**Hand-over after the visit: sheet transfer for a Z-fold stacker**

The customer is a young company that builds Z-fold stackers for lithium-ion pouch cells. It needs a pair of transfer gantries per machine, one for positive and one for negative sheets. The first pair must run at a pilot line in four months. Details will change once users have it. After that they want 60 pairs a year.

Each gantry serves a row of three stations, 405 mm apart: magazine, alignment table, stack. The rows are 322 mm apart, and the stack shuttles between them. Sheets lie 191 mm above the base at table and stack, and 191 to 215 mm at the magazine.

- Sheets: 100 to 250 by 80 to 200 mm, 0.08 to 0.25 mm thick, up to 45 g. They cling together, but only one may leave the magazine.
- Rate: one sheet every 1.2 s from the pair, placed within 0.2 mm, 4,000 hours a year.
- Separator: press it with at least 50 N on their anvil, then rise 100 mm clear. The anvil's top can be set from 238 to 243 mm above the base. It stands 322 mm from the machine's centreline, on one side, and reaches from 40 to 135 mm past the stack's centre. Something must hang at least 10 mm below its top, past its far end, so that the film can't creep out.
- Room, moving parts included: 1,600 mm along the rows, 900 across, 720 high. The pair may weigh 110 kg.
- Dry room: no bare copper or zinc, and no grease on the sheets.
- Supply: 230 V, 24 V, air at 0.5 MPa. Stop category 1 to IEC 60204-1. No head may drop when power or air fails.

They aim at 15,000 euros a pair. Our shop mills, turns, cuts, bends, welds and prints, and our suppliers cast, forge, extrude, mould and coat.

# The design

**Half the distance, twice the heads**

One sheet every 1.2 s from two gantries gives each gantry 2.4 s. From magazine to stack is 810 mm, with a stop at the alignment table. I take 1 m/s and 20 m/s², so a run lasts its length over speed plus 0.05 s. A vertical move of 30 mm at 250 mm/s lasts 0.12 s.

A single head runs 405, 405 and then 810 mm back: 0.455 + 0.455 + 0.86 = 1.77 s. Six vertical moves add 0.72 s, which makes 2.49 s before any gripping. It is too slow. Two heads 405 mm apart on one carriage need only two runs of 405 mm and four vertical moves: 0.91 + 0.48 = 1.39 s. That leaves 1 s for suction, peeling and release, and the table squares its sheet while the carriage runs back. So each carriage is a plate 570 long and 15 thick, with the slider between the heads, its dowels 205 mm from one and 200 from the other.

**Driving the carriage**

I budget 12 kg for the carriage. Screw and rotor, about 7.4e-5 kg m² together, count as 7 kg more at a 20 mm lead. So 19 kg x 20 m/s² = 380 N. A 400 W servo with 1.27 N m gives 1.27 x 2π / 0.02 x 0.9 = 359 N continuously and three times that at its peak. The 380 N last only 0.2 s in each cycle of 2.4 s, or 110 N root mean square, so the motor has ample rest.

The screw is 16 x 20 and turns at 3,000 rpm for 1 m/s. Held by an angular-contact pair at one end and a floating bearing at the other, 690 mm apart, it whirls at about 5,300 rpm with a 13.5 mm root. I use 80% of that, 4,300. A 10 mm lead would need 6,000 rpm, so it is out.

The travel is 455 mm, which leaves 50 for teaching. A limit switch trips 3 mm past each end. The slider then stops in 10 mm: 50 m/s² x 19 kg = 950 N, against a peak of 1,077. Urethane buffers stand 14 mm after the trip at the motor end and 15 mm at the other.

The module's body is an extrusion in 6063, because one section gives the floor under both rails and the side walls over 745 mm. Its die is the only special tool in the job. Two size 15 rails carry four blocks, one rail lies against a milled shoulder, and the slider's wings pass round a fixed cover.

**A frame that can change next month**

Cast posts would need patterns, and this customer will move holes after the first users. I weld each post from a 65 x 15 plate, a 12 mm rib and a foot, all S235, and mill sole and beam face afterwards. The plate stands with its width along the travel. From the foot to the lowest beam screws it is 349 mm free, with I = 15 x 65³ / 12 = 343,000 mm⁴. Two posts tied by the beam give 24EI/L³, about 40 kN/mm, so 380 N move them 0.01 mm. The beam is 6061 plate, 700 x 160 x 20, routed. Most other pieces are milled from the same alloy or cut from sheet. Where I can, I run threads right through, so that one piece serves both mirrored gantries.

**Two lifts, one servo**

The rear head meets a magazine whose level varies by 24 mm, so it needs free positions. A 100 W servo drives a 12 x 10 screw: 0.32 N m gives 181 N, against 34 N for a head that I cap at 3.5 kg. Its range is 60 mm, from 190 to 250 above the base. The motor has a brake. The screw's lower end stands in a closed well, since it hangs over electrodes.

The front head knows only two levels. A second servo would buy nothing there, so it gets a 16 mm air cylinder with 30 mm stroke, two stop screws and a pilot check valve. It pushes with 100 N. Both heads run on size 12 rails.

**Holding one sheet, not two**

Each head has eight 11 mm cups on sprung stems. At 70 kPa a cup holds 95 mm² x 0.07 = 6.7 N, so even the four inner cups hold 27 N, and the heaviest sheet weighs 0.44 N. The outer stems and most bars slide in slots to suit the sheet; the bar at the rear head's peeling edge has four fixed places instead. On sheets shorter than 135 mm the outer cups overhang and are capped.

To shed a clinging second sheet, the rear head bends one edge upward. A plain hinge above the sheet would drag the edge cups sideways and stretch the foil. I hang the lever on four links that aim at a line just under the sheet. The cylinder pulls 89 mm from that line, so 10 mm of stroke turns the lever 0.11 rad. Cups 50 mm out rise 5.6 mm, and the links' own swing adds about 1. The links run in polymer bushes that can be changed.

**The separator press**

If this rode on the carriage, it would move away from the anvil with every cycle. It hangs from a fixed arm behind the far beam: two 12 mm shafts in ball bushings, with a 12 mm cylinder of 120 mm stroke between them. The piston gives 56 N. The bar is 18 mm wide and 20 high in anodised, dyed 6061, because copper is banned here. A block on its end hangs 12 mm below the bar's underside. Fully down, the bar lies at 236 mm, where the piston sits on its end cap. A bar 18 mm high would stop at 238, and on an anvil set there the end cap would take the force instead of the film. The 2 mm more keep the piston off its cap at every setting.

**Cables and order of building**

Drives and controller stay in the cabinet. Lift power, encoder, an 18-core cable, air and earth start from a duct behind each beam. They run through a closed chain with a bend radius of about 60, which is 7.5 times the thickest cable. The near chain hangs from a shelf on its duct. The far one is held by a post on the beam's end and a tow plate on the tray. Ten sensors plug into a hub behind the carriage plate.

Posts come first, then the beams on their rest pins. Modules and carriages are built aside and screwed on, heads follow, then chains, press and cables. The far end bearing is pressed on while the X screw is still loose, so no rail or housing takes the pressing force. For service the front head comes off forward, once its cylinder is unscrewed; the rear one comes out downward, from behind its lift arm.

**Against the brief**

- Stations, 405 mm pitch, rows 322 apart: met. Levels: met; the rear head reaches 190 to 250.
- Sheet sizes and 45 g: met, with hand setting and capped cups for short sheets.
- 1.2 s a sheet: 1.39 s of 2.4 is motion; the rest is to be tested.
- 0.2 mm placement, and single sheets only: to be tested, narrow sheets first, since their edge cups lie nearer the turning line and rise less.
- 4,000 hours: 6 million cycles a year; wear to be tested.
- Press 50 N: not yet shown; 56 and about 7 of weight leave 13 N for friction, which is to be measured, and if it takes more, the bore must grow. The anvil can have any setting; at 238 the cylinder has 2 mm of stroke left. Rise of 100: met with the anvil at its highest, at 113 under the bar but only 101 under its end block. Film guard of 10: met at 12, with the anvil at any setting.
- Anvil's place: met with the stack at the near carriage's stations, where the bar covers 30 to 138 mm past its centre. The far carriage, drawn 25 mm further on, must be taught back, or the block lands on the anvil.
- Room: met; about 1,400 along the rows with sheets, 806 across, 641 high.
- 110 kg: met on an estimate of 95.
- No bare copper or zinc: met; bought brass is nickel-plated or painted, and copper lugs are tinned. Grease: the well guards the lift screw; the rails over the sheets have only their blocks' seals, and need a drip guard or a proven grease; to be tested.
- Stop category 1: to be tested; the X motors have only 12% of force in hand. Held heads: brake and check valves are there; to be tested.
- Supply: met; the servo drives take 230 V, valves and sensors 24 V, and the cylinders are sized for 0.5 MPa.
- Four months: not shown; the extrusion die leads, and its delivery time must be asked.
- 60 pairs a year: open until the shop hours per pair are added up.
- 15,000 euros: not costed. The air lift, the welded posts and the pieces shared by both gantries serve it.

Three tight spots remain. The near rear head passes the X servo's plugs by about 5 mm. The far chain's overhanging lower run sinks by an estimated 7 of the 10 mm above the module. That chain also swings about 455 mm behind the beam's end, which uses much of the length. Before release, the first gap and the loaded chain's sag must be measured; if the chain touches, it needs a support.

design.py (build123d, millimetres) builds the pieces and their assembly, and ends with product, the parts list, where each made piece names the folder of its shop programs. Part 1 of 4:

FILE: design.py
"""Two mirrored transfer gantries of a Z-fold stacker for battery cells.

On a gantry, x runs along the beam, y up from the X screw's level, and z out from the beam's inner face.
On a suction head, x runs along the beam, y across it, and z up from the sheet.
"""
import math
from contextlib import contextmanager
from functools import cache

from build123d import *


# ---------------------------------------------------------------- sizes: frame
AXIS_HEIGHT, HALF_GAP = 405, 270
BEAM_LENGTH, BEAM_Y, BEAM_T = 700, (-55, 105), 20
BEAM_EYES, BEAM_TOP_HOLES, BEAM_FACE_HOLES = (20, 560), (39, 479), (12, 42, 218, 690)
EARTH_POINT, EARTH_DEPTH = (400, BEAM_Y[1], -BEAM_T / 2), 10.5  # its hole ends above the thread of the duct's screw
POST_X, POST_W, POST_T, POST_TOP = (120, 450), 65, 15, 103
POST_COLUMN, POST_ROWS = 22.5, (93, 48, 3, -42)
REST_PIN, POST_TOP_PITCH, POST_SPARES = 6, 12, ((22.5, -190), (22.5, -276), (0, -350))
FACING = 1  # comes off the sole and the beam's face of a post after welding
RIB_T, RIB_HEIGHT, RIB_KNEE, RIB_DEPTHS = 12, 450, 135, (28, 72)
FOOT_L, FOOT_T, FOOT_HOLE, FOOT_COLUMN, FOOT_ROWS, FOOT_PIN = 90, 14, 11, 21, (28, 73), 8
MODULE_SCREW_X, MODULE_SCREW_Y = (15, 180, 345, 505, 625), 45
ARM_SCREW_X, ARM_SCREW_Y = (540, 565, 590), (11, 56)
SPARE_HOLES = ((540, -2), (590, -2), (598, -10), (598, -17), (615, -8), (615, -17), (668, 11), (690, 11))

# ---------------------------------------------------------------- sizes: X module, its inside
BODY_X, BODY_HALF, BODY_WALL, BODY_HIGH = (-25, 720), 57, 6, 34
BODY_BASE, CHANNEL_HALF, CHANNEL_FLOOR, BODY_GROOVES = 12.5, 25.5, 6, (8, 17)
SEAT_Z, X_RAIL_Y, X_RAIL_W, X_RAIL_H = 11, 33, 15, 12.5  # EGR15 rail
X_RAIL_MID, X_RAIL_L, X_RAIL_PITCH, X_RAIL_HOLES = 378, 680, 60, 11
X_BLOCK_H, X_BLOCK_HOLES, X_BLOCK_X = 24, 13, (-46.5, 64)  # EGH15CA block
SCREW_Z, X_LEAD = 25, 20
X_RANGE, X_POSE = (-8, 447), {"near": 0, "far": 430}
HOUSING_X, HOUSING_HALF, HOUSING_SHOULDER = (BODY_X[0], 31), 40, 47
HOUSING_SCREW_X, HOUSING_SEAT = (-4, 14), 27
X_BEARING, END_BEARING = (12, 28, 8), (10, 26, 8)  # 7001 and 6000: bore, outside, width
NIP = 0.1  # the outer rings stand proud of their seats, so that the retainers clamp them
X_SHOULDER = HOUSING_X[1] + NIP
X_BEARING_X = X_SHOULDER - 2 * X_BEARING[2]
RETAINER_T, X_RETAINER_HOLES = 3, (16, 12)
MOTOR_PLATE_T, END_PLATE_T = 10, 12
MOTOR_PLATE_ROWS, MOTOR_PLATE_PIN_Z = (17, 40), 28.5
END_SCREWS, END_PIN, END_NOTCH = {4: (48, 6), 3: (54, 30)}, (36, 6), (28, 4)
X_SERVO = dict(side=60, length=100, pilot=50, circle=70, screw=5, shaft=14, reach=30, rotor=30, leads=(32, 88))  # the standard face of a 60 mm servo frame
X_COUPLING = dict(d=29, length=33, bores=(14, 10), split=21, clamps=(6, 27.5), offset=10, head=5)
X_COUPLING_X, X_SCREW_TIP = -26, -4
COVER_T, COVER_Z, COVER_FLAT, COVER_EDGE, COVER_SLOPE = 2, 53.5, 27, 39.5, 25
COVER_SCREW_X, COVER_SCREW_Y = (-12, BODY_X[1] + END_PLATE_T / 2), 21
SLIDER_X, SLIDER_HALF, SLIDER_Z = (-76, 93), 56, (SEAT_Z + X_BLOCK_H, 60)
SLIDER_RIDGE, SLIDER_TROUGH, SLIDER_WING, SLIDER_SEAT = 52, 46, 41, 46
SLIDER_SCREW_X, SLIDER_SCREW_Y, SLIDER_PIN = (-70, -40, 40, 70), 50, 5
BRACKET_X, BRACKET_HALF_L, BRACKET_HALF_W, BRACKET_HALF_H, BRACKET_POCKET = 2, 18, 24, 17, (-23, 37)
BRACKET_SCREW_X, BRACKET_SCREW_Y = (-12, -1), 19.5
X_NUT = dict(screw=16, body=28, length=40, flange=48, flats=32, thick=10, circle=38)
# A limit switch trips 3 past each end of the range. The slider stops in 10 from full speed, and meets its buffers 14 after the trip;
# they take the 9.5 J of a free run in 5 of the 8 that they can give.
X_BUFFER, X_BUFFER_AT = (15, 15), (32, 40.5)
X_SENSORS, X_SENSOR_Z = {117: 1, 168: -1, 616: -1}, 29  # limit, home, limit: the place of each, and the way its tip looks
X_SOCKET_X, X_SOCKET_HOLES = 10, 12
SENSOR, SENSOR_SPOT, SENSOR_SLOT, SENSOR_GAP, DOG, DOG_HOLES = (24, 10, 8), 9, 2.5, 1, (20, 8, 12), 4

# ---------------------------------------------------------------- sizes: carriage (x from its rear end)
CARRIAGE_HOME, CARRIAGE_L, CARRIAGE_Y, CARRIAGE_T = -170, 570, (-57, 91), 15
CARRIAGE_Z = SLIDER_Z[1] + CARRIAGE_T
SLIDER_AT, LIFT_AT, REAR_AT, HEAD_PITCH = 317, 55, 112, 405
FRONT_AT = REAR_AT + HEAD_PITCH
CARRIAGE_SINK = 8
CARRIAGE_SPARES, CARRIAGE_EDGE_HOLES, CARRIAGE_SPARE_SINKS = ((184, 72), (233, 72), (361, 70), (411, 70)), (432, 522), (-100, 100)
TRAY_T, TRAY_L, TRAY_FLOOR, TRAY_RIM, TRAY_Z = 1.5, 345, 60.5, 87, (2, 58.5)
TRAY_SCREW_X, TRAY_EARTH_X = [22.5 + 60 * k for k in range(6)], 292.5
TRAY_STUDS, TRAY_LIP = (8, 68), (3, 22, 11)  # studs from its open end; reach, half width and height of the lip
VALVE_PLATE, VALVE_PLATE_AT = (86, 84, 17), (324, -5)
VALVE, VALVE_X, VALVE_SCREW_Y = (15, 84, 28), [-19 + 16 * k for k in range(4)], 16
VALVE_PLATE_SCREWS = (35, 32)
BOX, BOX_AT, BOX_WALL, LID_T = (49, 34, 36), (325, 61), 5, 2
BOX_SCREWS, LID_SCREWS, GLAND_Y, STRIP_SCREW = (12, 22), (21, 14.5), 16, 11
HUB, HUB_AT, HUB_PORTS, HUB_PITCH, HUB_SCREW = (150, 20, 24), (490, 72), 11, 13, (58.5, -5)  # behind the plate
FILTER_AT, FILTER_SCREWS = (392, 0), ((-11, -5), (11, -5))
SWITCH_AT, SWITCH_SCREW = ((191, -34), (427, -37)), 9

# ---------------------------------------------------------------- sizes: servo lift, its inside
LIFT_HALF, LIFT_BACK_T, LIFT_TOP, LIFT_AXIS_Z, LIFT_FRONT = 25, 10, 130, 110, 134
SHELF_Y, SHELF_GROOVE = {"motor": (120, LIFT_TOP), "bearing": (70, 86), "bottom": (-69, -50)}, 2
SHELF_SCREW_X, LIFT_BACK_SCREWS, LIFT_BACK_PINS, LIFT_COVER_FOOT = 9, (17, (-25, 38)), (-35, 55), -59
# The limit switches trip 3 past each end of the range; the head stops in 2, and meets its buffers 3 and 4 after the trip.
Z_BUFFER, Z_BUFFER_X, STANDOFF_L, DRIP_WELL = (10, 5), 20, 25, 16
Z_SERVO = dict(side=46, length=102, pilot=30, circle=46, screw=4, shaft=8, reach=25, rotor=22, leads=(39, 87))  # the standard face of a 40 mm servo frame
Z_COUPLING = dict(d=20, length=26, bores=(8, 6), split=13, clamps=(4, 22), offset=6.5, head=3.8)
Z_COUPLING_Y, Z_SCREW_Y = 118, (-64, 104)
Z_BEARING, Z_RETAINER_HOLES = (8, 22, 7), 11.5  # 708
Z_NUT = dict(screw=12, body=24, length=27, flange=40, flats=26, thick=8, circle=32)
Z_LEAD, LIFT_RANGE = 10, (-45, 15)  # down to the level at which the front head picks
ARM_Y, ARM_T, ARM_HALF, ARM_FINGER, ARM_SCREWS, NUT_FLOAT = 13, 12, (24, 18.5), 10, (-20, -8, 8), 0.6

# ---------------------------------------------------------------- sizes: bases and hangers (x from a head's middle)
BASE_T, HANGER_T = 15, 12
Z_RAIL_L, Z_RAIL_PITCH, Z_RAIL_HOLES, Z_RAIL_W, Z_RAIL_H = 140, 25, 6, 12, 8  # MGN12 rail
Z_BLOCK_H, Z_BLOCK_HOLES, Z_BLOCK_L, SEAL_L = 13, 10, 37, 4  # MGN12H block
BASE_Z = CARRIAGE_Z + BASE_T
HANGER_Z = BASE_Z + Z_BLOCK_H
HEAD_Z = HANGER_Z + HANGER_T / 2
REAR = dict(at=REAR_AT, x=(-30, 60), y=(-50, CARRIAGE_Y[1]), rail_x=15, rail_y=21, block_y=33, half=30, top=55, sheet=-170, manifold=-33,
            screws=((0, 70), (0, -35), (52, 70), (52, -35)), bar=(38, 18), sensors=52, throttles=((0, 33), (0, -6)), spares=((-16, -82), (16, -82)))
FRONT = dict(at=FRONT_AT, x=(-50, 65), y=(-80, 79), rail_x=32, rail_y=9, block_y=-6, half=48, top=14, sheet=-214, manifold=-79,
             screws=((-16, 65), (16, 65), (-16, -45), (16, -45)), bar=(56, 9), sensors=32, throttles=((32, -6), (32, -36)), spares=((0, -102), (0, -153)))
TABLE_LIFT = FRONT["sheet"] - REAR["sheet"]  # both heads work at one level
SENSOR_BAR, SENSOR_BAR_SCREW = (12, 136, 6), 16
REAR_BASE_PINS, RAIL_PIN, RAIL_PIN_Y = (-22, 82), 3, 50
FLEX_RELIEF = (24, 6, 6.5)  # width, depth and corner radius
WINDOW_HALF, WINDOW_Y = 8, (-105, -55)
FORK_HALF, FORK_FLOOR, FORK_SHOULDER, FORK_NECK = 17, -62, -63, -102
MANIFOLD, MANIFOLD_SCREWS, GALLERY_Y, GALLERY_Z = (42, 20, 14), (14, 5), -4, 4.5
DROP_STROKE, MOUNT_Y, MOUNT_T, MOUNT_SCREW_X = 30, 11, 10, 11
CYLINDER_NUT = (14, 4)  # across flats and height; it locks a pen cylinder with its ports turned the right way
DROP_CYLINDER = dict(bore=16, d=18, length=77, stroke=DROP_STROKE)  # pen cylinder with M10 x 1 nose and M5 rod
JOINT_PLATE, JOINT_PLATE_SCREW, JOINT_L, JOINT_DEPTH = (26, 6, 12), 9.5, 22, 8
STOP_X, STOP_BLOCK, STOP_SCREW_L, STOP_GAP, STOP_BLOCK_SCREW = -57, (14, 20, 42), 35, 5, 5
SOCKET_Y, SOCKET, SOCKET_FLANGE, SOCKET_SCREW = (-51, 65), (28, 27), (3, 29), 5

# ---------------------------------------------------------------- sizes: suction heads
SHEET, SHEET_TAB, SHEET_TAB_Y = (250, 160, 0.25), (25, 32), 50
BAR, BAR_Y, BAR_Z = (236, 14, 8), 52, 32
BAR_TOP = BAR_Z + BAR[2]
CUP_X, BAR_SLOT_FROM, STEM_HOLE = (22, 111), 62, 6.5
CROSS, CROSS_SLOT_X, CROSS_SLOT_FROM, HANGER_SCREW_X = (30, 118, 8), 8, 22, 9
HEAD_TOP = BAR_TOP + CROSS[2]
LINK_X, LINK, TAB, GUARD = 46, (12, 116, 5), (14, 44, 2), (66, 50, 2)
CUP_H, CUP_D, STEM_Z, STEM_STROKE, STEM_TOP = 16, 11, (26, 50), 5, 58
FLEX_EYE, FLEX_PIVOT, FLEX_STROKE, FLEX_PIN, PIVOT_PIN = (-65, 69), (0, 104), 10, 4, 5  # the eye stands clear of the near X servo's plugs
FLEX_LENGTH = math.dist(FLEX_PIVOT, FLEX_EYE)
# Two pairs of links carry the lever. They aim at a line just under the sheet, about which the edge cups turn: these rise 6.7,
# and never draw away from the other cups, so the foil is bent and not stretched
FLEX_CENTRE, LEVER_PIVOTS, FLEX_LINK = (-18, -7), ((-18, 46), (-38, 46)), (22, 10, 3)
FORK_PIVOTS = [tuple(Vector(p) + (Vector(p) - Vector(FLEX_CENTRE)).normalized() * FLEX_LINK[0])[:2] for p in LEVER_PIVOTS]
FLEX_BAR_Y, FLEX_BAR_GROOVE = (-68, -56, -44, -32), 2  # its places on the lever, for sheets of 200 down to 80
LEVER_W, LEVER_Y, LEVER_KNEE, LEVER_TOP, EYE_T, EYE_R = 16, (-72, -14), 45, 51, 6.5, 5
FORK_Y, FORK_Z, FORK_SCREW = (-50, -14, -HANGER_T / 2), (53, 63, 71.5), (4, 56.5)  # nose, foot and root; underside of foot and arm, and top
BUSH, BUSH_FLANGE = (5.5, 3.9), (9.5, 0.75)  # flanged polymer plain bearing 4 x 5.5 x 4

# ---------------------------------------------------------------- sizes: chains and ducts
CHAIN_W, CHAIN_T, CHAIN_WALL, CHAIN_Z, CHAIN_PITCH = 50, 35, 4, 30, 27.5
CHAIN_BEND, CHAIN_MOST, CHAIN_BACK = 7, 30, 0.6  # joints in the half turn; the degrees that a joint gives inward and outward
CHAIN_SPAN = CHAIN_PITCH / math.tan(math.radians(90 / CHAIN_BEND))
CHAIN_PIN, CHAIN_BOSS, CHAIN_BARREL, CHAIN_GAP = 14, 20, 32, 0.2
CHAIN_COLLAR, CHAIN_COMB, CHAIN_TONGUE, CHAIN_PAD, CHAIN_SCREW = 24, (17, 21), 42, 1.5, (35, 13)  # an end link, from its pin
CHAIN_SEAT = CHAIN_T / 2 + CHAIN_PAD
DUCT_X, DUCT_HALF, DUCT_DEPTH, DUCT_T = 387, 25, 30, 2
TOW_X, TOW_W, TOW_T = (-150, 78), 40, 5
GALLOWS_X, GALLOWS_FOOT, GALLOWS_W, GALLOWS_ARM, GALLOWS_ROWS, GALLOWS_SCREW_X = (-20, 0), 20, 14, 8, (30, 80), -13
# Each chain: x of its fixed end's screws, the level on which its moving end lies, and the straight joints of its upper and lower run.
CHAINS = {"near": dict(x=DUCT_X, level=TRAY_FLOOR, upper=9, lower=1), "far": dict(x=GALLOWS_SCREW_X, level=TRAY_FLOOR + TOW_T, upper=4, lower=9)}
CHAIN_HEIGHT = CHAIN_SPAN + 2 * CHAIN_SEAT
DUCT_Y = (67, TRAY_FLOOR + CHAIN_HEIGHT + DUCT_T)
DUCT_SCREW, DUCT_WINDOWS, DUCT_TIE_Y, DUCT_SPARES, SHELF_REACH, SHELF_LIP = (13, 88), ((116, 170), (178, 213)), 204, (15, (75, 193)), 82, 16
PANEL_THREAD, PANEL_REACH, PANEL_Z, EARTH_STUD_Y = 16, 8, -13, 178  # in the duct's rear side
# The lines to a carriage: diameter, lane in the chain, height of the socket, x in the duct, and place in the bundle behind the far beam
TRUNK = {"power": (8, -15.5, 80, 11, (8, 66, -41)), "signal": (8, 15.5, 104, 14.5, (34, 75, -41)), "air": (6, 7, 128, 6, (26, 74, -49)),
         "encoder": (6, -7, 152, 6, (16, 66, -49)), "earth": (4, 0, None, 8, (21, 70, -54))}
PANEL_Y = {name: line[2] for name, line in TRUNK.items() if line[2]}

# ---------------------------------------------------------------- sizes: nose lift, behind the far beam
# Fully down, the nose bar lies 236 above the base, 2 lower than the stacker's anvil can be set; its block overhangs the anvil
NOSE_ARM_T, NOSE_X, NOSE_Z, NOSE_ROD_X, NOSE_STROKE = 12, 774, -52, 32, 120
NOSE_ARM = ((525, -5), (690, -5, 10), (710, -25, 10), (826, -25), (826, 13), (712, 13, 6), (712, 65), (525, 65))
NOSE_PLATE_Y, NOSE_PLATE_HALF, NOSE_PLATE_SCREWS = (13, 23), 52, (-44, 0, 44)
NOSE_CYLINDER = dict(bore=12, d=14.5, length=180, stroke=NOSE_STROKE, switches=(24, 141))
SHAFT_D, SHAFT_Y = 12, (-19, 222)
BUSH_D, BUSH_L, BUSH_PILOT, BUSH_CIRCLE = 21, 30, 6, 32  # LMKP12 ball bushing: the LMK12 flange, with a pilot
BUSH_HOLES = BUSH_CIRCLE / 2 * math.sqrt(0.5)
CROSSHEAD_Y, NOSE_BAR_X, NOSE_BAR_SIDE, NOSE_BAR_HIGH, NOSE_BAR_SCREWS = (-29, -15), (8, 116), 18, 20, (16, 48)
NOSE_BLOCK, NOSE_BLOCK_SCREWS = (26, 32), (5, 13)
COLLAR = dict(d=24, length=12, seat=4)
STAY_X, STAY_L, STAY_Y, STAY_ROWS = (606, 621), 124, (3, 65), (14, 40)
GUSSET, GUSSET_SCREWS = (50, 84, 8), (15, 45)
NOSE_VALVE_AT, NOSE_VALVE_SCREW, NOSE_SOCKET_AT = (80, 32), 28, (668, 40)

# ---------------------------------------------------------------- sizes: metric screws (ISO 262, 273, 4762, 7380)
PITCH = {3: 0.5, 4: 0.7, 5: 0.8, 6: 1, 8: 1.25, 10: 1}
CLEAR = {3: 3.4, 4: 4.5, 5: 5.5, 6: 6.6}
COUNTERBORE = {3: 6, 4: 8, 5: 9.5, 6: 11}
CAP_HEAD = {3: (5.5, 2.5), 4: (7, 3), 5: (8.5, 4), 6: (10, 5)}
BUTTON_HEAD = {3: (5.7, 1.65, 2), 4: (7.6, 2.2, 2.5), 6: (10.5, 3.3, 4)}
LEAD_IN, PLAY, SIDE_PLAY, PRESS = 0.4, 0.05, 0.15, 0.02

EX, EY, EZ = Vector(1, 0, 0), Vector(0, 1, 0), Vector(0, 0, 1)
ORIGIN = (0, 0, 0)
CUT = Mode.SUBTRACT


# ================================================================ features
def both(a, about=0):
    return (about - a, about + a)


def grid(xs, ys, zs):
    """All points with these coordinates; each may be one number or several."""
    xs, ys, zs = (v if hasattr(v, "__iter__") else (v,) for v in (xs, ys, zs))
    return [(x, y, z) for x in xs for y in ys for z in zs]


def row(count, pitch, middle=0):
    return [middle + pitch * (k - (count - 1) / 2) for k in range(count)]


def middle(span):
    return (span[0] + span[1]) / 2


def size(span):
    return span[1] - span[0]


def symmetric(half):
    """A whole outline from its corners on the +x side."""
    return [*half, *[(-c[0], *c[1:]) for c in reversed(half)]]


def rectangle(xs, ys, r=0):
    return [(xs[0], ys[0], r), (xs[1], ys[0], r), (xs[1], ys[1], r), (xs[0], ys[1], r)]


def outline(corners):
    """A sketch through corners (u, v) or (u, v, radius)."""
    with BuildSketch() as sketch:
        Polygon(*[c[:2] for c in corners], align=None)
        for r in {c[2] for c in corners if len(c) > 2 and c[2]}:
            spots = [Vector(*c[:2]) for c in corners if len(c) > 2 and c[2] == r]
            fillet([v for v in sketch.vertices() if any((Vector(v) - s).length < 1e-5 for s in spots)], r)
    return sketch.sketch


def prism(corners, axis, span, mode=Mode.ADD):
    """Extrudes an outline over span: (x, y) along "z", (y, z) along "x", (x, z) along "y"."""
    way, plane = {"z": (EZ, Plane.XY), "x": (EX, Plane.YZ), "y": (EY, Plane.XZ)}[axis]
    extrude(Pos(way * span[0]) * (plane * outline(corners)), amount=size(span), dir=way, mode=mode)


def turned(corners, mode=Mode.ADD):
    """Revolves a half section (radius, z) about z."""
    revolve(Plane.XZ * outline(corners), Axis.Z, mode=mode)


def block(xs, ys, zs, mode=Mode.ADD):
    with Locations((xs[0], ys[0], zs[0])):
        Box(size(xs), size(ys), size(zs), align=Align.MIN, mode=mode)


def pegs(d, length, way, starts, mode=Mode.ADD):
    with Locations(*[Plane(p, z_dir=way) for p in starts]):
        Cylinder(d / 2, length, align=(Align.CENTER, Align.CENTER, Align.MIN), mode=mode)


def hexagon(flats, zs, mode=Mode.ADD):
    r = flats / math.sqrt(3)
    prism([(r * math.cos(math.radians(a)), r * math.sin(math.radians(a))) for a in range(0, 360, 60)], "z", zs, mode)


def slot(start, end, width, zs):
    """A through slot with round ends, between two centres (x, y)."""
    with BuildSketch() as sketch:
        SlotCenterPoint(((start[0] + end[0]) / 2, (start[1] + end[1]) / 2), end, width)
    extrude(Pos(0, 0, zs[0]) * sketch.sketch, amount=size(zs), dir=EZ, mode=CUT)


def drilled(d, depth, way, mouths):
    pegs(d, depth, way, mouths, CUT)


def tapped(thread, depth, way, mouths):
    """A blind thread; the core hole runs two pitches further."""
    drilled(thread, depth, way, mouths)
    drilled(round(thread - PITCH[thread], 1), depth + 2 * PITCH[thread], way, mouths)


def tapped_through(thread, depth, way, mouths):
    drilled(thread, depth, way, mouths)


def cleared(thread, depth, way, mouths, sink=0):
    """Clearance holes, counterbored sink deep."""
    drilled(CLEAR[thread], depth, way, mouths)
    if sink:
        drilled(COUNTERBORE[thread], sink, way, mouths)


def seat(d, depth, way, mouths):
    """A reamed or bored hole with its lead-in: PRESS under size where a pin is pressed in, PLAY over where it slips in."""
    drilled(d, depth, way, mouths)
    with Locations(*[Plane(p, z_dir=way) for p in mouths]):
        Cone(d / 2 + LEAD_IN, d / 2, LEAD_IN, align=(Align.CENTER, Align.CENTER, Align.MIN), mode=CUT)


def strip(path, t):
    """The section of sheet t thick, folded along a middle line, with inside radii of t."""
    points = [Vector(*p) for p in path]
    ways = [(b - a).normalized() for a, b in zip(points, points[1:])]
    sides = {1: [], -1: []}
    for k, p in enumerate(points):
        before, after = ways[max(k - 1, 0)], ways[min(k, len(ways) - 1)]
        mitre = EZ.cross(before + after) / (1 + before.dot(after))
        turn = before.cross(after).Z
        for side, corners in sides.items():
            q = p + mitre * side * t / 2
            corners.append((q.X, q.Y, 0 if abs(turn) < 1e-6 else t if turn * side > 0 else 2 * t))
    return sides[1] + sides[-1][::-1]


def handed(part):
    """The near gantry's twin of a piece."""
    with BuildPart() as twin:
        add(mirror(part, Plane.XY, mode=Mode.PRIVATE))
    return twin.part


def flange_holes(nut):
    """Half distances of a ball nut's four holes, 30 degrees off its long axis."""
    return nut["circle"] / 2 * math.cos(math.radians(30)), nut["circle"] / 4


def servo_holes(servo):
    return both(servo["circle"] / 2 * math.sqrt(0.5))


# ================================================================ frame
POST_FOOT_Y = FOOT_T - AXIS_HEIGHT
REST_PIN_Y = BEAM_Y[0] - REST_PIN / 2


def make_post_plate():
    with BuildPart() as part:
        block(both(POST_W / 2), (POST_FOOT_Y, POST_TOP), (-POST_T, 0))
        cleared(6, POST_T, EZ, grid(both(POST_COLUMN), POST_ROWS, -POST_T), sink=6.5)
        seat(REST_PIN - PRESS, POST_T, -EZ, grid(both(POST_COLUMN), REST_PIN_Y, 0))
        tapped(5, 8, -EZ, [(x, y, 0) for x, y in POST_SPARES])
        tapped(4, 8, -EY, grid(row(3, POST_TOP_PITCH), POST_TOP, -POST_T / 2))
    return part.part


def make_post_rib():
    top, foot = RIB_DEPTHS
    with BuildPart() as part:
        prism([(0, 0), (foot, 0), (foot, RIB_KNEE), (top, RIB_HEIGHT, 3), (0, RIB_HEIGHT)], "z", both(RIB_T / 2))
    return part.part


def make_post_foot():
    with BuildPart() as part:
        prism(symmetric([(POST_W / 2, 0), (POST_W / 2, FOOT_L, 5)]), "z", (0, FOOT_T))
        drilled(FOOT_HOLE, FOOT_T, EZ, grid(both(FOOT_COLUMN), FOOT_ROWS, 0))
        seat(FOOT_PIN + PLAY, 9, EZ, grid(both(FOOT_COLUMN), middle(FOOT_ROWS), 0))  # for two dowels of the stacker's base
    return part.part


GALLOWS_POINTS = grid(GALLOWS_X[1], GALLOWS_ROWS, -BEAM_T / 2)


def make_beam_far(far=True):
    with BuildPart() as part:
        prism(rectangle((0, BEAM_LENGTH), BEAM_Y, 4), "z", (-BEAM_T, 0))
        for x in POST_X:
            tapped_through(6, BEAM_T, EZ, grid(both(POST_COLUMN, x), POST_ROWS, -BEAM_T))
        cleared(6, BEAM_T, EZ, grid(MODULE_SCREW_X, both(MODULE_SCREW_Y), -BEAM_T), sink=9)
        tapped_through(6, BEAM_T, EZ, grid(ARM_SCREW_X, ARM_SCREW_Y, -BEAM_T))
        tapped(4, 12, EZ, [(x, y, -BEAM_T) for x, y in SPARE_HOLES])
        tapped(4, 12, EZ, grid(both(DUCT_SCREW[0], DUCT_X), DUCT_SCREW[1], -BEAM_T))
        tapped(6, 14, -EY, grid(BEAM_EYES, BEAM_Y[1], -BEAM_T / 2))
        tapped(6, EARTH_DEPTH, -EY, [EARTH_POINT])
        tapped(3, 6, -EY, grid(BEAM_TOP_HOLES, BEAM_Y[1], -BEAM_T / 2))
        tapped(4, 8, -EZ, grid(BEAM_FACE_HOLES, POST_ROWS[0], 0))
        if far:
            tapped(5, 12, EX, GALLOWS_POINTS)
    return part.part


def make_beam_near():
    return handed(make_beam_far(far=False))


# ================================================================ X module
X_RAIL_SCREW_X = row(X_RAIL_HOLES, X_RAIL_PITCH, X_RAIL_MID)
SEAT_SHOULDERS = (-X_RAIL_Y - X_RAIL_W / 2 - 0.5, X_RAIL_Y + X_RAIL_W / 2)  # one rail lies against its shoulder
BODY_SIDE_HOLES = (*both(X_SOCKET_HOLES, X_SOCKET_X), *X_SENSORS)
END_PINS = grid(BODY_X[1], both(END_PIN[0]), END_PIN[1])


def body_section():
    grooves = [c for z in BODY_GROOVES for c in ((BODY_HALF, z), (BODY_HALF - 2.5, z), (BODY_HALF - 2.5, z + 4), (BODY_HALF, z + 4))]
    inner = BODY_HALF - BODY_WALL
    return symmetric([(CHANNEL_HALF, 1), (CHANNEL_HALF + 1, 0), (BODY_HALF, 0), *grooves, (BODY_HALF, BODY_HIGH), (inner, BODY_HIGH),
                      (inner, BODY_BASE), (CHANNEL_HALF, BODY_BASE), (CHANNEL_HALF, CHANNEL_FLOOR)])


def make_module_body():
    with BuildPart() as part:
        prism(body_section(), "x", BODY_X)
        block(BODY_X, SEAT_SHOULDERS, (SEAT_Z, BODY_BASE), CUT)
        tapped_through(4, SEAT_Z, EZ, grid(X_RAIL_SCREW_X, both(X_RAIL_Y), 0))
        tapped_through(5, SEAT_Z, EZ, grid(HOUSING_SCREW_X, both(X_RAIL_Y), 0))
        tapped_through(6, BODY_BASE, EZ, grid(MODULE_SCREW_X, both(MODULE_SCREW_Y), 0))
        for thread, (y, z) in END_SCREWS.items():
            tapped(thread, 10, -EX, grid(BODY_X[1], both(y), z))
        seat(4 - PRESS, 9, -EX, END_PINS)
        for side in (-1, 1):
            tapped_through(3, BODY_WALL, -side * EY, grid(BODY_SIDE_HOLES, side * BODY_HALF, X_SENSOR_Z))
    return part.part


X_RETAINER_POINTS = grid(HOUSING_X[1], both(X_RETAINER_HOLES[0]), both(X_RETAINER_HOLES[1], SCREW_Z))
MOTOR_PLATE_PINS = grid(BODY_X[0], both(X_RAIL_Y), MOTOR_PLATE_PIN_Z)
X_CLAMP_POINTS = grid([X_COUPLING_X + x for x in X_COUPLING["clamps"]], both(X_COUPLING["offset"]), COVER_Z)


def x_buffers(x):
    return grid(x, both(X_BUFFER_AT[0]), X_BUFFER_AT[1])


def make_bearing_housing():
    rear, front = HOUSING_X
    tongue, ridge = CHANNEL_HALF - 1.5, COVER_FLAT - 1
    with BuildPart() as part:
        prism(symmetric([(tongue, CHANNEL_FLOOR + 1), (tongue, SEAT_Z), (HOUSING_HALF, SEAT_Z), (HOUSING_HALF, HOUSING_SHOULDER),
                         (ridge, HOUSING_SHOULDER), (ridge, COVER_Z)]), "x", HOUSING_X)
        seat(X_BEARING[1], front - X_BEARING_X, -EX, [(front, 0, SCREW_Z)])
        drilled(X_BEARING[1] - 4, size(HOUSING_X), EX, [(rear, 0, SCREW_Z)])
        drilled(X_COUPLING["d"] + 3, X_BEARING_X - 2 - rear, EX, [(rear, 0, SCREW_Z)])
        drilled(6, COVER_Z - SCREW_Z - 6, -EZ, X_CLAMP_POINTS)  # a key reaches each clamp screw of the coupling
        cleared(5, COVER_Z - SEAT_Z, -EZ, grid(HOUSING_SCREW_X, both(X_RAIL_Y), COVER_Z), sink=COVER_Z - HOUSING_SEAT)
        tapped(4, 8, -EZ, grid(COVER_SCREW_X[0], both(COVER_SCREW_Y), COVER_Z))
        tapped(4, 9, -EX, X_RETAINER_POINTS)
        tapped(4, 8, -EX, x_buffers(front))
        tapped(4, 9, EX, grid(rear, both(X_RAIL_Y), MOTOR_PLATE_ROWS))
        seat(4 - PRESS, 9, EX, MOTOR_PLATE_PINS)
    return part.part


def make_retainer(holes, bore):
    with BuildPart() as part:
        prism(rectangle(both(holes[0] + 4.5), both(holes[1] + 4.5), 3), "z", (0, RETAINER_T))
        drilled(bore, RETAINER_T, EZ, [ORIGIN])
        cleared(4 if bore > 20 else 3, RETAINER_T, EZ, grid(both(holes[0]), both(holes[1]), 0))
    return part.part


def make_x_retainer():
    return make_retainer(X_RETAINER_HOLES, X_BEARING[1] - 4)


def make_motor_plate():
    rear = BODY_X[0] - MOTOR_PLATE_T
    with BuildPart() as part:
        prism(rectangle(both(BODY_HALF), both(X_SERVO["side"] / 2, SCREW_Z), 4), "x", (rear, BODY_X[0]))
        seat(X_SERVO["pilot"], MOTOR_PLATE_T, EX, [(rear, 0, SCREW_Z)])
        tapped_through(5, MOTOR_PLATE_T, EX, grid(rear, servo_holes(X_SERVO), [SCREW_Z + v for v in servo_holes(X_SERVO)]))
        cleared(4, MOTOR_PLATE_T, EX, grid(rear, both(X_RAIL_Y), MOTOR_PLATE_ROWS), sink=4.5)
        seat(4 + PLAY, MOTOR_PLATE_T, -EX, MOTOR_PLATE_PINS)
    return part.part


def make_end_plate():
    inner, (half, deep) = BODY_X[1], END_NOTCH
    with BuildPart() as part:
        prism(symmetric([(half - deep, deep, 7), (half, 0), (BODY_HALF + 1, 0, 2), (BODY_HALF + 1, BODY_HIGH + 2), (COVER_FLAT - 1, COVER_Z)]), "x", (inner, inner + END_PLATE_T))
        seat(END_BEARING[1], END_BEARING[2] + 1, EX, [(inner, 0, SCREW_Z)])  # the bearing floats
        for thread, (y, z) in END_SCREWS.items():
            cleared(thread, END_PLATE_T, -EX, grid(inner + END_PLATE_T, both(y), z), sink=4)
        tapped(4, 8, EX, x_buffers(inner))
        seat(4 + PLAY, END_PLATE_T, EX, END_PINS)
        tapped(4, 8, -EZ, grid(COVER_SCREW_X[1], both(COVER_SCREW_Y), COVER_Z))
    return part.part


BLOCK_SCREW_X = [x for at in X_BLOCK_X for x in both(X_BLOCK_HOLES, at)]
BLOCK_SCREW_Y = [y for at in both(X_RAIL_Y) for y in both(X_BLOCK_HOLES, at)]
SLIDER_PINS = grid(0, both(SLIDER_SCREW_Y), SLIDER_Z[1])
X_DOG_Z = SLIDER_Z[0] + DOG[1] / 2
BRACKET_TOP = SCREW_Z + BRACKET_HALF_H
BRACKET_POINTS = grid([BRACKET_X + x for x in BRACKET_SCREW_X], both(BRACKET_SCREW_Y), SLIDER_RIDGE)


def make_slider():  # its wings pass the cover
    under, top = SLIDER_Z
    ridge = COVER_FLAT - 2
    with BuildPart() as part:
        prism(symmetric([(SLIDER_HALF, under), (SLIDER_HALF, top), (SLIDER_WING, top), (SLIDER_WING, SLIDER_TROUGH),
                         (ridge, SLIDER_TROUGH), (ridge, SLIDER_RIDGE)]), "x", SLIDER_X)
        prism(rectangle(BRACKET_POCKET, both(BRACKET_HALF_W + 0.5), 6.5), "z", (under, BRACKET_TOP), CUT)
        cleared(4, top - under, -EZ, grid(BLOCK_SCREW_X, BLOCK_SCREW_Y, top), sink=top - SLIDER_SEAT)
        cleared(4, SLIDER_RIDGE - BRACKET_TOP, -EZ, BRACKET_POINTS, sink=4.5)
        tapped(5, 12.5, -EZ, grid(SLIDER_SCREW_X, both(SLIDER_SCREW_Y), top))
        seat(SLIDER_PIN - PRESS, 10, -EZ, SLIDER_PINS)
        for side in (-1, 1):
            tapped(3, 9, -side * EY, grid(both(DOG_HOLES, 0), side * SLIDER_HALF, X_DOG_Z))
    return part.part


def make_nut_bracket():
    wide, high = flange_holes(X_NUT)
    with BuildPart() as part:
        block(both(BRACKET_HALF_L), both(BRACKET_HALF_W), both(BRACKET_HALF_H))
        seat(X_NUT["body"], 2 * BRACKET_HALF_L, -EX, [(BRACKET_HALF_L, 0, 0)])
        tapped(4, 9, -EX, grid(BRACKET_HALF_L, both(wide), both(high)))
        tapped(4, 9, -EZ, grid(BRACKET_SCREW_X, both(BRACKET_SCREW_Y), BRACKET_HALF_H))
    return part.part


COVER_X = (BODY_X[0], BODY_X[1] + END_PLATE_T)
COVER_MID = COVER_Z + COVER_T / 2
COVER_DROP = (COVER_EDGE - COVER_FLAT) * math.tan(math.radians(COVER_SLOPE))
COVER_PATH = symmetric([(COVER_FLAT, COVER_MID), (COVER_EDGE, COVER_MID - COVER_DROP)][::-1])


def make_module_cover():
    with BuildPart() as part:
        prism(strip(COVER_PATH, COVER_T), "x", COVER_X)
        cleared(4, COVER_T, EZ, grid(COVER_SCREW_X, both(COVER_SCREW_Y), COVER_Z))
    return part.part


def make_dog():
    with BuildPart() as part:
        block(both(DOG[0] / 2), both(DOG[1] / 2), (0, DOG[2]))
        cleared(3, DOG[2], EZ, grid(both(DOG_HOLES), 0, 0))
    return part.part


X_DOG_Y = (X_SENSOR_Z - SENSOR[1] / 2 - X_DOG_Z, DOG[1] / 2)


def make_x_dog():  # its tongue passes over the faces of the three X sensors
    long, wide, high = DOG
    with BuildPart() as part:
        block(both(long / 2), X_DOG_Y, (0, high))
        block(both(long / 2), (X_DOG_Y[0], -wide / 2), (0, BODY_HALF + SENSOR[2] + SENSOR_GAP - SLIDER_HALF), CUT)
        cleared(3, high, EZ, grid(both(DOG_HOLES), 0, 0))
    return part.part


# ================================================================ carriage
CARRIAGE_PINS = [(SLIDER_AT + x, y, z) for x, y, z in SLIDER_PINS]
STOP_Y = (FRONT["block_y"] - DOG[0] / 2, FRONT["block_y"] + DOG[0] / 2 + DROP_STROKE)
STOP_BLOCK_Y = (STOP_Y[0] - STOP_GAP - STOP_BLOCK[1] / 2, STOP_Y[1] + STOP_GAP + STOP_BLOCK[1] / 2)
BACK_SCREWS = {  # from the carriage's back
    "rear": [(REAR_AT + x, y, SLIDER_Z[1]) for x, y in REAR["screws"]],
    "front": [(FRONT_AT + x, y, SLIDER_Z[1]) for x, y in FRONT["screws"]],
    "stops": grid(FRONT_AT + STOP_X, [y for at in STOP_BLOCK_Y for y in both(STOP_BLOCK_SCREW, at)], SLIDER_Z[1]),
    "box": grid(both(BOX_SCREWS[0], BOX_AT[0]), BOX_AT[1] + BOX_SCREWS[1], SLIDER_Z[1]),
}
VALVE_PLATE_POINTS = grid(both(VALVE_PLATE_SCREWS[0], VALVE_PLATE_AT[0]), both(VALVE_PLATE_SCREWS[1], VALVE_PLATE_AT[1]), CARRIAGE_Z)
CARRIAGE_MID = SLIDER_Z[1] + CARRIAGE_T / 2
LIFT_PINS = grid(LIFT_AT, LIFT_BACK_PINS, CARRIAGE_Z) + grid(REAR_AT, REAR_BASE_PINS, CARRIAGE_Z)  # they keep the lift's screw parallel to its rails
HUB_Z = SLIDER_Z[1] - HUB[2] / 2
HUB_POINTS = grid(both(HUB_SCREW[0], HUB_AT[0]), HUB_AT[1] + HUB_SCREW[1], SLIDER_Z[1])


def flex_relief(x, edge, zs):
    """A notch in a lower edge: the near flex cylinder rises into it before the lift meets its buffers."""
    wide, deep, r = FLEX_RELIEF
    prism(rectangle(both(wide / 2, x), (edge - 2 * r, edge + deep), r), "z", zs, CUT)


def make_carriage_far(far=True):
    with BuildPart() as part:
        prism(rectangle((0, CARRIAGE_L), CARRIAGE_Y, 2), "z", (SLIDER_Z[1], CARRIAGE_Z))
        if not far:
            flex_relief(REAR_AT, CARRIAGE_Y[0], (SLIDER_Z[1], CARRIAGE_Z))
        cleared(5, CARRIAGE_T, -EZ, grid([SLIDER_AT + x for x in SLIDER_SCREW_X + CARRIAGE_SPARE_SINKS], both(SLIDER_SCREW_Y), CARRIAGE_Z), sink=5.5)
        seat(SLIDER_PIN + PLAY, CARRIAGE_T, EZ, CARRIAGE_PINS)
        cleared(5, CARRIAGE_T, EZ, BACK_SCREWS["rear"] + BACK_SCREWS["front"], sink=CARRIAGE_SINK)
        tapped_through(5, CARRIAGE_T, -EZ, grid(both(LIFT_BACK_SCREWS[0], LIFT_AT), LIFT_BACK_SCREWS[1], CARRIAGE_Z))
        cleared(4, CARRIAGE_T, EZ, BACK_SCREWS["stops"], sink=CARRIAGE_SINK)
        cleared(3, CARRIAGE_T, EZ, BACK_SCREWS["box"], sink=CARRIAGE_SINK)
        tapped(4, 10, -EZ, VALVE_PLATE_POINTS + [(x, y, CARRIAGE_Z) for x, y in CARRIAGE_SPARES])
        tapped(3, 9, -EZ, [(FILTER_AT[0] + x, FILTER_AT[1] + y, CARRIAGE_Z) for x, y in FILTER_SCREWS])
        for x, y in SWITCH_AT:
            tapped(3, 9, -EZ, grid(x, both(SWITCH_SCREW, y), CARRIAGE_Z))
        seat(4 - PRESS, 9, -EZ, LIFT_PINS)
        tapped(3, 8, EZ, HUB_POINTS)
        tapped(4, 9, -EY, grid([*TRAY_SCREW_X, TRAY_EARTH_X, *CARRIAGE_EDGE_HOLES], CARRIAGE_Y[1], CARRIAGE_MID))
    return part.part


def make_carriage_near():
    return handed(make_carriage_far(far=False))


TRAY_PATH = [(TRAY_RIM, TRAY_Z[0] + TRAY_T / 2), (TRAY_FLOOR - TRAY_T / 2, TRAY_Z[0] + TRAY_T / 2), (TRAY_FLOOR - TRAY_T / 2, TRAY_Z[1] - TRAY_T / 2),
             (CARRIAGE_Y[1] + TRAY_T / 2, TRAY_Z[1] - TRAY_T / 2), (CARRIAGE_Y[1] + TRAY_T / 2, CARRIAGE_Z - 1)]


TRAY_LIP_PATH = [(TRAY_L / 2 + x, TRAY_FLOOR + y) for x, y in ((0, -TRAY_T / 2), (TRAY_LIP[0], -TRAY_T / 2), (TRAY_LIP[0], TRAY_LIP[2]))]
CHAIN_SCREW_Z = both(CHAIN_SCREW[1], CHAIN_Z)


def make_tray():  # it serves either gantry, end for end
    with BuildPart() as part:
        prism(strip(TRAY_PATH, TRAY_T), "x", both(TRAY_L / 2))
        prism(strip(TRAY_LIP_PATH, TRAY_T), "z", both(TRAY_LIP[1], CHAIN_Z))
        cleared(4, TRAY_T, EY, grid([x - TRAY_L / 2 for x in (*TRAY_SCREW_X, TRAY_EARTH_X, TRAY_L - TRAY_EARTH_X)], CARRIAGE_Y[1], CARRIAGE_MID))
        drilled(4, TRAY_T, -EY, grid([x - TRAY_L / 2 for x in TRAY_STUDS], TRAY_FLOOR, CHAIN_SCREW_Z))  # for press-in studs
    return part.part


def chain_end_x(side):
    """Where a chain's moving end is screwed down, along its carriage."""
    chain = CHAINS[side]
    return chain["x"] + (chain["lower"] - chain["upper"]) * CHAIN_PITCH - CARRIAGE_HOME - X_POSE[side]


def make_tow_plate():
    with BuildPart() as part:
        prism(rectangle(TOW_X, both(TOW_W / 2), 4), "z", (0, TOW_T))
        cleared(4, TOW_T, EZ, grid(TRAY_STUDS, both(CHAIN_SCREW[1]), 0))
        drilled(4, TOW_T, EZ, grid(chain_end_x("far"), both(CHAIN_SCREW[1]), 0))  # for press-in studs
    return part.part


def make_valve_plate():
    wide, high, thick = VALVE_PLATE
    with BuildPart() as part:
        prism(rectangle(both(wide / 2), both(high / 2), 1), "z", (0, thick))
        cleared(4, thick, -EZ, grid(both(VALVE_PLATE_SCREWS[0]), both(VALVE_PLATE_SCREWS[1]), thick), sink=5)
        tapped(3, 9, -EZ, grid(VALVE_X, both(VALVE_SCREW_Y), thick))
        tapped(8, 8, EX, [(-wide / 2, 0, thick / 2)])
        drilled(6.8, wide / 2 + VALVE_X[-1] + 3, EX, [(-wide / 2, 0, thick / 2)])  # supply gallery
        drilled(2.5, thick / 2, -EZ, grid(VALVE_X, 0, thick))
    return part.part


def make_junction_box():
    wide, high, deep = BOX
    with BuildPart() as part:
        prism(rectangle(both(wide / 2), (0, deep), 1), "y", (0, high))
        prism(rectangle(both(wide / 2 - BOX_WALL), (BOX_WALL, deep - BOX_WALL), 6), "y", (BOX_WALL + 1, high), CUT)
        tapped(3, 7, -EY, grid(both(LID_SCREWS[0]), high, both(LID_SCREWS[1], deep / 2)))
        tapped_through(3, BOX_WALL, EZ, grid(both(BOX_SCREWS[0]), BOX_SCREWS[1], 0))
        tapped_through(3, BOX_WALL + 1, EY, grid(both(STRIP_SCREW), 0, deep / 2))
        for side in (-1, 1):
            tapped_through(10, BOX_WALL + 1, -side * EX, [(side * wide / 2, GLAND_Y, deep / 2)])
    return part.part


def make_box_lid():
    with BuildPart() as part:
        prism(rectangle(both(BOX[0] / 2), both(BOX[2] / 2), 1), "z", (0, LID_T))
        cleared(3, LID_T, EZ, grid(both(LID_SCREWS[0]), both(LID_SCREWS[1]), 0))
    return part.part


# ================================================================ servo lift (origin on the screw's axis)
SHELF_Z = (CARRIAGE_Z + LIFT_BACK_T - LIFT_AXIS_Z, LIFT_FRONT - LIFT_AXIS_Z)
LIFT_BACK_Z = (SHELF_Z[0] - LIFT_BACK_T, SHELF_Z[0])
SHELF_ROOT = SHELF_Z[0] - SHELF_GROOVE
LIFT_COVER_SCREW_Y = (SHELF_Y["bottom"][1] - 4, middle(SHELF_Y["bearing"]))


def make_lift_back():  # a groove and a dowel place each shelf, so that motor and screw are in line
    levels = [middle(span) for span in SHELF_Y.values()]
    with BuildPart() as part:
        block(both(LIFT_HALF), (SHELF_Y["bottom"][0], LIFT_TOP), LIFT_BACK_Z)
        for name, (low, top) in SHELF_Y.items():
            block(both(LIFT_HALF), (low, top + PLAY * (name == "bearing")), (SHELF_ROOT, SHELF_Z[0]), CUT)
        cleared(5, LIFT_BACK_T, -EZ, grid(both(LIFT_BACK_SCREWS[0]), LIFT_BACK_SCREWS[1], LIFT_BACK_Z[1]), sink=5)
        cleared(4, LIFT_BACK_T, EZ, grid(both(SHELF_SCREW_X), levels, LIFT_BACK_Z[0]), sink=4.5)
        seat(4 + PLAY, LIFT_BACK_T - SHELF_GROOVE, -EZ, grid(0, levels, SHELF_ROOT))
        seat(4 + PLAY, LIFT_BACK_T, EZ, grid(0, LIFT_BACK_PINS, LIFT_BACK_Z[0]))
    return part.part


def shelf(thick):
    """The blank of a lift shelf, with its two threads and its dowel's seat for the back plate."""
    prism(symmetric([(LIFT_HALF, SHELF_ROOT), (LIFT_HALF, SHELF_Z[1], 3)]), "y", (0, thick))
    tapped(4, 10, EZ, grid(both(SHELF_SCREW_X), thick / 2, SHELF_ROOT))
    seat(4 - PRESS, 7, EZ, [(0, thick / 2, SHELF_ROOT)])

def make_motor_shelf():
    thick = size(SHELF_Y["motor"])
    with BuildPart() as part:
        shelf(thick)
        seat(Z_SERVO["pilot"], thick, -EY, [(0, thick, 0)])
        tapped_through(4, thick, EY, grid(servo_holes(Z_SERVO), 0, servo_holes(Z_SERVO)))
    return part.part


def make_bearing_shelf():
    thick = size(SHELF_Y["bearing"])
    with BuildPart() as part:
        shelf(thick)
        seat(Z_BEARING[1], 2 * Z_BEARING[2] - NIP, EY, [ORIGIN])
        drilled(Z_BEARING[1] - 3, thick, EY, [ORIGIN])
        tapped(3, 7, EY, grid(both(Z_RETAINER_HOLES), 0, both(Z_RETAINER_HOLES)))
        tapped(4, 8, EY, grid(both(Z_BUFFER_X), 0, 0))
        tapped(3, 7, -EZ, [(0, thick / 2, SHELF_Z[1])])
    return part.part


def make_bottom_shelf():  # its blind well catches the screw's grease above the electrode
    thick = size(SHELF_Y["bottom"])
    with BuildPart() as part:
        shelf(thick)
        drilled(Z_NUT["body"] + 2, DRIP_WELL, -EY, [(0, thick, 0)])
        tapped(4, 8, -EY, grid(both(Z_BUFFER_X), thick, 0))
        tapped(3, 7, -EZ, [(0, LIFT_COVER_SCREW_Y[0] - SHELF_Y["bottom"][0], SHELF_Z[1])])
    return part.part


def make_z_retainer():
    return make_retainer((Z_RETAINER_HOLES, Z_RETAINER_HOLES), Z_BEARING[1] - 3)


ARM_FACE = HANGER_Z + HANGER_T - LIFT_AXIS_Z
ARM_SCREW_AT = [REAR_AT - LIFT_AT + x for x in ARM_SCREWS]


def make_nut_arm():  # the nut floats in its bore, and is screwed tight where the screw puts it
    deep, wide = flange_holes(Z_NUT)
    (half, side), front, tip = ARM_HALF, ARM_FACE + ARM_FINGER, ARM_SCREW_AT[-1] + 6
    with BuildPart() as part:
        prism([(-half, -side, 3), (half, -side, 3), (half, ARM_FACE, 3), (tip, ARM_FACE), (tip, front, 2), (half + 6, front, 7), (half, side, 3), (-half, side, 3)], "y", both(ARM_T / 2))
        drilled(Z_NUT["body"] + NUT_FLOAT, ARM_T, -EY, [(0, ARM_T / 2, 0)])
        tapped_through(4, ARM_T, -EY, grid(both(wide), ARM_T / 2, both(deep)))
        cleared(4, ARM_FINGER, EZ, grid(ARM_SCREW_AT, 0, ARM_FACE))
    return part.part


LIFT_COVER_PATH = [(-LIFT_HALF - COVER_T / 2, LIFT_BACK_Z[0] + 1), (-LIFT_HALF - COVER_T / 2, SHELF_Z[1] + COVER_T / 2), (LIFT_HALF, SHELF_Z[1] + COVER_T / 2)]


def make_lift_cover_far():
    with BuildPart() as part:
        prism(strip(LIFT_COVER_PATH, COVER_T), "y", (LIFT_COVER_FOOT, LIFT_TOP))
        cleared(3, COVER_T, EZ, grid(0, LIFT_COVER_SCREW_Y, SHELF_Z[1]))
    return part.part


def make_lift_cover_near():
    return handed(make_lift_cover_far())


# ================================================================ bases and hangers (origin in the plate's middle plane)
def rail_screw_y(head):
    return row(Z_RAIL_HOLES, Z_RAIL_PITCH, head["rail_y"])


def block_screws(head, z):
    return grid([x for at in both(head["rail_x"]) for x in both(Z_BLOCK_HOLES, at)], both(Z_BLOCK_HOLES, head["block_y"]), z)


def base(head):
    """A rail base; all its threads run through, so that it serves either gantry."""
    face = BASE_T / 2
    prism(rectangle(head["x"], head["y"], 2), "z", both(face))
    tapped_through(5, BASE_T, -EZ, [(x, y, face) for x, y in head["screws"]])
    tapped_through(3, BASE_T, -EZ, grid(both(head["rail_x"]), rail_screw_y(head), face))
    tapped_through(3, BASE_T, -EZ, grid(head["bar"][0], both(SENSOR_BAR_SCREW, head["bar"][1]), face))


RAIL_PINS = grid(-REAR["rail_x"] - (Z_RAIL_W + RAIL_PIN) / 2, both(RAIL_PIN_Y, REAR["rail_y"]), BASE_T / 2)  # one rail lies against them


def make_rear_base():
    with BuildPart() as part:
        base(REAR)
        flex_relief(0, REAR["y"][0], both(BASE_T / 2))
        seat(4 + PLAY, BASE_T, EZ, grid(0, REAR_BASE_PINS, -BASE_T / 2))
        seat(RAIL_PIN - PRESS, BASE_T, -EZ, RAIL_PINS)
    return part.part


def make_front_base():
    with BuildPart() as part:
        base(FRONT)
        tapped_through(3, BASE_T, -EZ, grid(both(MOUNT_SCREW_X), MOUNT_Y, BASE_T / 2))
        tapped(3, 7, -EX, grid(FRONT["x"][1], [y for at in SOCKET_Y for y in both(SOCKET_SCREW, at)], 0))
    return part.part


def hanger_holes(head):
    """The holes that both hangers share; they lie alike left and right of the middle, so that a hanger serves either gantry."""
    face = HANGER_T / 2
    cleared(3, HANGER_T, -EZ, block_screws(head, face), sink=3)
    tapped_through(3, HANGER_T, -EZ, grid(both(MANIFOLD_SCREWS[0]), head["manifold"] + MANIFOLD_SCREWS[1], face))
    tapped_through(5, HANGER_T, -EZ, sorted({(side * x, y, face) for x, y in head["throttles"] for side in (-1, 1)}))
    tapped_through(3, HANGER_T, -EZ, [(x, y, face) for x, y in head["spares"]])
    tapped(4, 10, EY, grid(both(HANGER_SCREW_X), head["sheet"] + HEAD_TOP, 0))
    for side in (-1, 1):
        tapped(3, 9, -side * EX, grid(side * head["half"], both(DOG_HOLES, head["block_y"]), 0))


PIVOT_MOUTH = (REAR["half"], REAR["sheet"] + FLEX_PIVOT[1], 0)
PIVOT_DEPTH, PIVOT_LOCK_X = 50, 14


def make_rear_hanger():
    with BuildPart() as part:
        prism(rectangle(both(REAR["half"]), (REAR["sheet"] + HEAD_TOP, REAR["top"]), 2), "z", both(HANGER_T / 2))
        prism(rectangle(both(WINDOW_HALF), WINDOW_Y, 4.5), "z", both(HANGER_T / 2), CUT)
        hanger_holes(REAR)
        tapped_through(4, HANGER_T, -EZ, grid(sorted({side * x for x in ARM_SCREWS for side in (-1, 1)}), ARM_Y, HANGER_T / 2))
        tapped_through(3, HANGER_T, -EZ, grid(both(FORK_SCREW[0]), REAR["sheet"] + FORK_SCREW[1], HANGER_T / 2))
        seat(PIVOT_PIN + PLAY, PIVOT_DEPTH, -EX, [PIVOT_MOUTH])
        tapped_through(3, HANGER_T, -EZ, [(PIVOT_LOCK_X, PIVOT_MOUTH[1], HANGER_T / 2)])  # a set screw locks the pin
        cleared(PIVOT_PIN, 2 * REAR["half"] - PIVOT_DEPTH, EX, [(-REAR["half"], *PIVOT_MOUTH[1:])])  # way out for the pin
    return part.part


def make_front_hanger():
    half, top = FRONT["half"], FRONT["top"]
    with BuildPart() as part:
        prism(symmetric([(FORK_HALF, FRONT["sheet"] + HEAD_TOP), (FORK_HALF, FORK_NECK, 6), (half, FORK_SHOULDER, 3), (half, top, 2),
                         (FORK_HALF, top, 2), (FORK_HALF, FORK_FLOOR, 3.5)]), "z", both(HANGER_T / 2))
        hanger_holes(FRONT)
        tapped(3, 7, -EY, grid(both(JOINT_PLATE_SCREW), FORK_FLOOR, 0))
    return part.part


SENSOR_BAR_HOLES = (*both(REAR["sensors"]), *both(FRONT["sensors"]))


def make_sensor_bar():
    wide, long, thick = SENSOR_BAR
    with BuildPart() as part:
        block(both(wide / 2), both(long / 2), (0, thick))
        cleared(3, thick, EZ, grid(0, both(SENSOR_BAR_SCREW), 0))
        tapped_through(3, thick, EZ, grid(0, SENSOR_BAR_HOLES, 0))
    return part.part


def make_manifold():
    wide, high, thick = MANIFOLD
    with BuildPart() as part:
        block(both(wide / 2), both(high / 2), (0, thick))
        cleared(3, thick, -EZ, grid(both(MANIFOLD_SCREWS[0]), MANIFOLD_SCREWS[1], thick))
        drilled(4.2, wide, EX, [(-wide / 2, GALLERY_Y, GALLERY_Z)])  # vacuum gallery
        drilled(4.2, thick - GALLERY_Z, -EZ, [(0, GALLERY_Y, thick)])
        tapped(5, 5.5, -EZ, [(0, GALLERY_Y, thick)])
        for side in (-1, 1):
            tapped(5, 6, -side * EX, [(side * wide / 2, GALLERY_Y, GALLERY_Z)])
        tapped(3, 5, -EY, grid(row(3, 8), high / 2, thick / 2))
    return part.part


MOUNT_Z = (BASE_Z - HEAD_Z, 10)


def make_cylinder_mount():
    with BuildPart() as part:
        block(both(FORK_HALF - 1.5), both(MOUNT_T / 2), MOUNT_Z)
        tapped_through(10, MOUNT_T, EY, [(0, -MOUNT_T / 2, 0)])
        cleared(3, size(MOUNT_Z), EZ, grid(both(MOUNT_SCREW_X), 0, MOUNT_Z[0]))
    return part.part


def make_joint_plate():
    wide, thick, deep = JOINT_PLATE
    with BuildPart() as part:
        block(both(wide / 2), (0, thick), both(deep / 2))
        tapped_through(5, thick, EY, [ORIGIN])
        cleared(3, thick, EY, grid(both(JOINT_PLATE_SCREW), 0, 0))
    return part.part


def make_stop_block():
    wide, high, long = STOP_BLOCK
    with BuildPart() as part:
        prism(symmetric([(wide / 2, 0), (wide / 2, long, 4)]), "y", both(high / 2))
        tapped_through(6, high, EY, [(0, -high / 2, HEAD_Z - CARRIAGE_Z)])
        tapped(4, 11, EZ, grid(0, both(STOP_BLOCK_SCREW), 0))
    return part.part


SOCKET_FLOOR = 10


def make_nose_socket():
    long, side = SOCKET
    with BuildPart() as part:
        prism(rectangle(both(side / 2), both(side / 2), 1), "z", (0, long))
        prism(rectangle(both(SOCKET_FLANGE[1] / 2), both(SOCKET_FLANGE[1] / 2), 1), "z", (0, SOCKET_FLANGE[0]))
        tapped(3, 4, -EX, [(side / 2, 0, SOCKET_FLOOR - 3)])
        prism(rectangle(both(side / 2 - 3), both(side / 2 - 3), 3.5), "z", (SOCKET_FLOOR, long), CUT)
        cleared(3, SOCKET_FLOOR, EZ, grid(both(SOCKET_SCREW), 0, 0))
    return part.part


# ================================================================ suction heads
def make_cross_plate(sides=(-1, 1)):
    wide, long, thick = CROSS
    with BuildPart() as part:
        prism(rectangle(both(wide / 2), (-long / 2 if -1 in sides else -HANGER_T / 2, long / 2), 2), "z", (0, thick))
        for x, side, _ in grid(both(CROSS_SLOT_X), sides, 0):
            slot((x, side * CROSS_SLOT_FROM), (x, side * BAR_Y), CLEAR[4], (0, thick))
        cleared(4, thick, EZ, grid(both(HANGER_SCREW_X), 0, 0))
    return part.part


def make_rear_cross_plate():  # the flex lever takes the place of its other half
    return make_cross_plate(sides=(1,))


def bar_blank():
    """A bar with its slots and holes for four stems."""
    long, wide, thick = BAR
    prism(rectangle(both(long / 2), both(wide / 2), 2), "z", (0, thick))
    for side in (-1, 1):
        slot((side * BAR_SLOT_FROM, 0), (side * CUP_X[1], 0), STEM_HOLE, (0, thick))
    drilled(STEM_HOLE, thick, EZ, grid(both(CUP_X[0]), 0, 0))
    tapped_through(3, thick, EZ, grid(both(LINK_X), 0, 0))


def make_cup_bar():
    with BuildPart() as part:
        bar_blank()
        tapped_through(4, BAR[2], EZ, grid(both(CROSS_SLOT_X), 0, 0))
    return part.part


def make_slotted_link():
    wide, long, thick = LINK
    with BuildPart() as part:
        prism(rectangle(both(wide / 2), both(long / 2), 2), "z", (0, thick))
        slot((0, -BAR_Y), (0, BAR_Y), CLEAR[3], (0, thick))
    return part.part


TAB_REACH = TAB[1] - TAB[0]
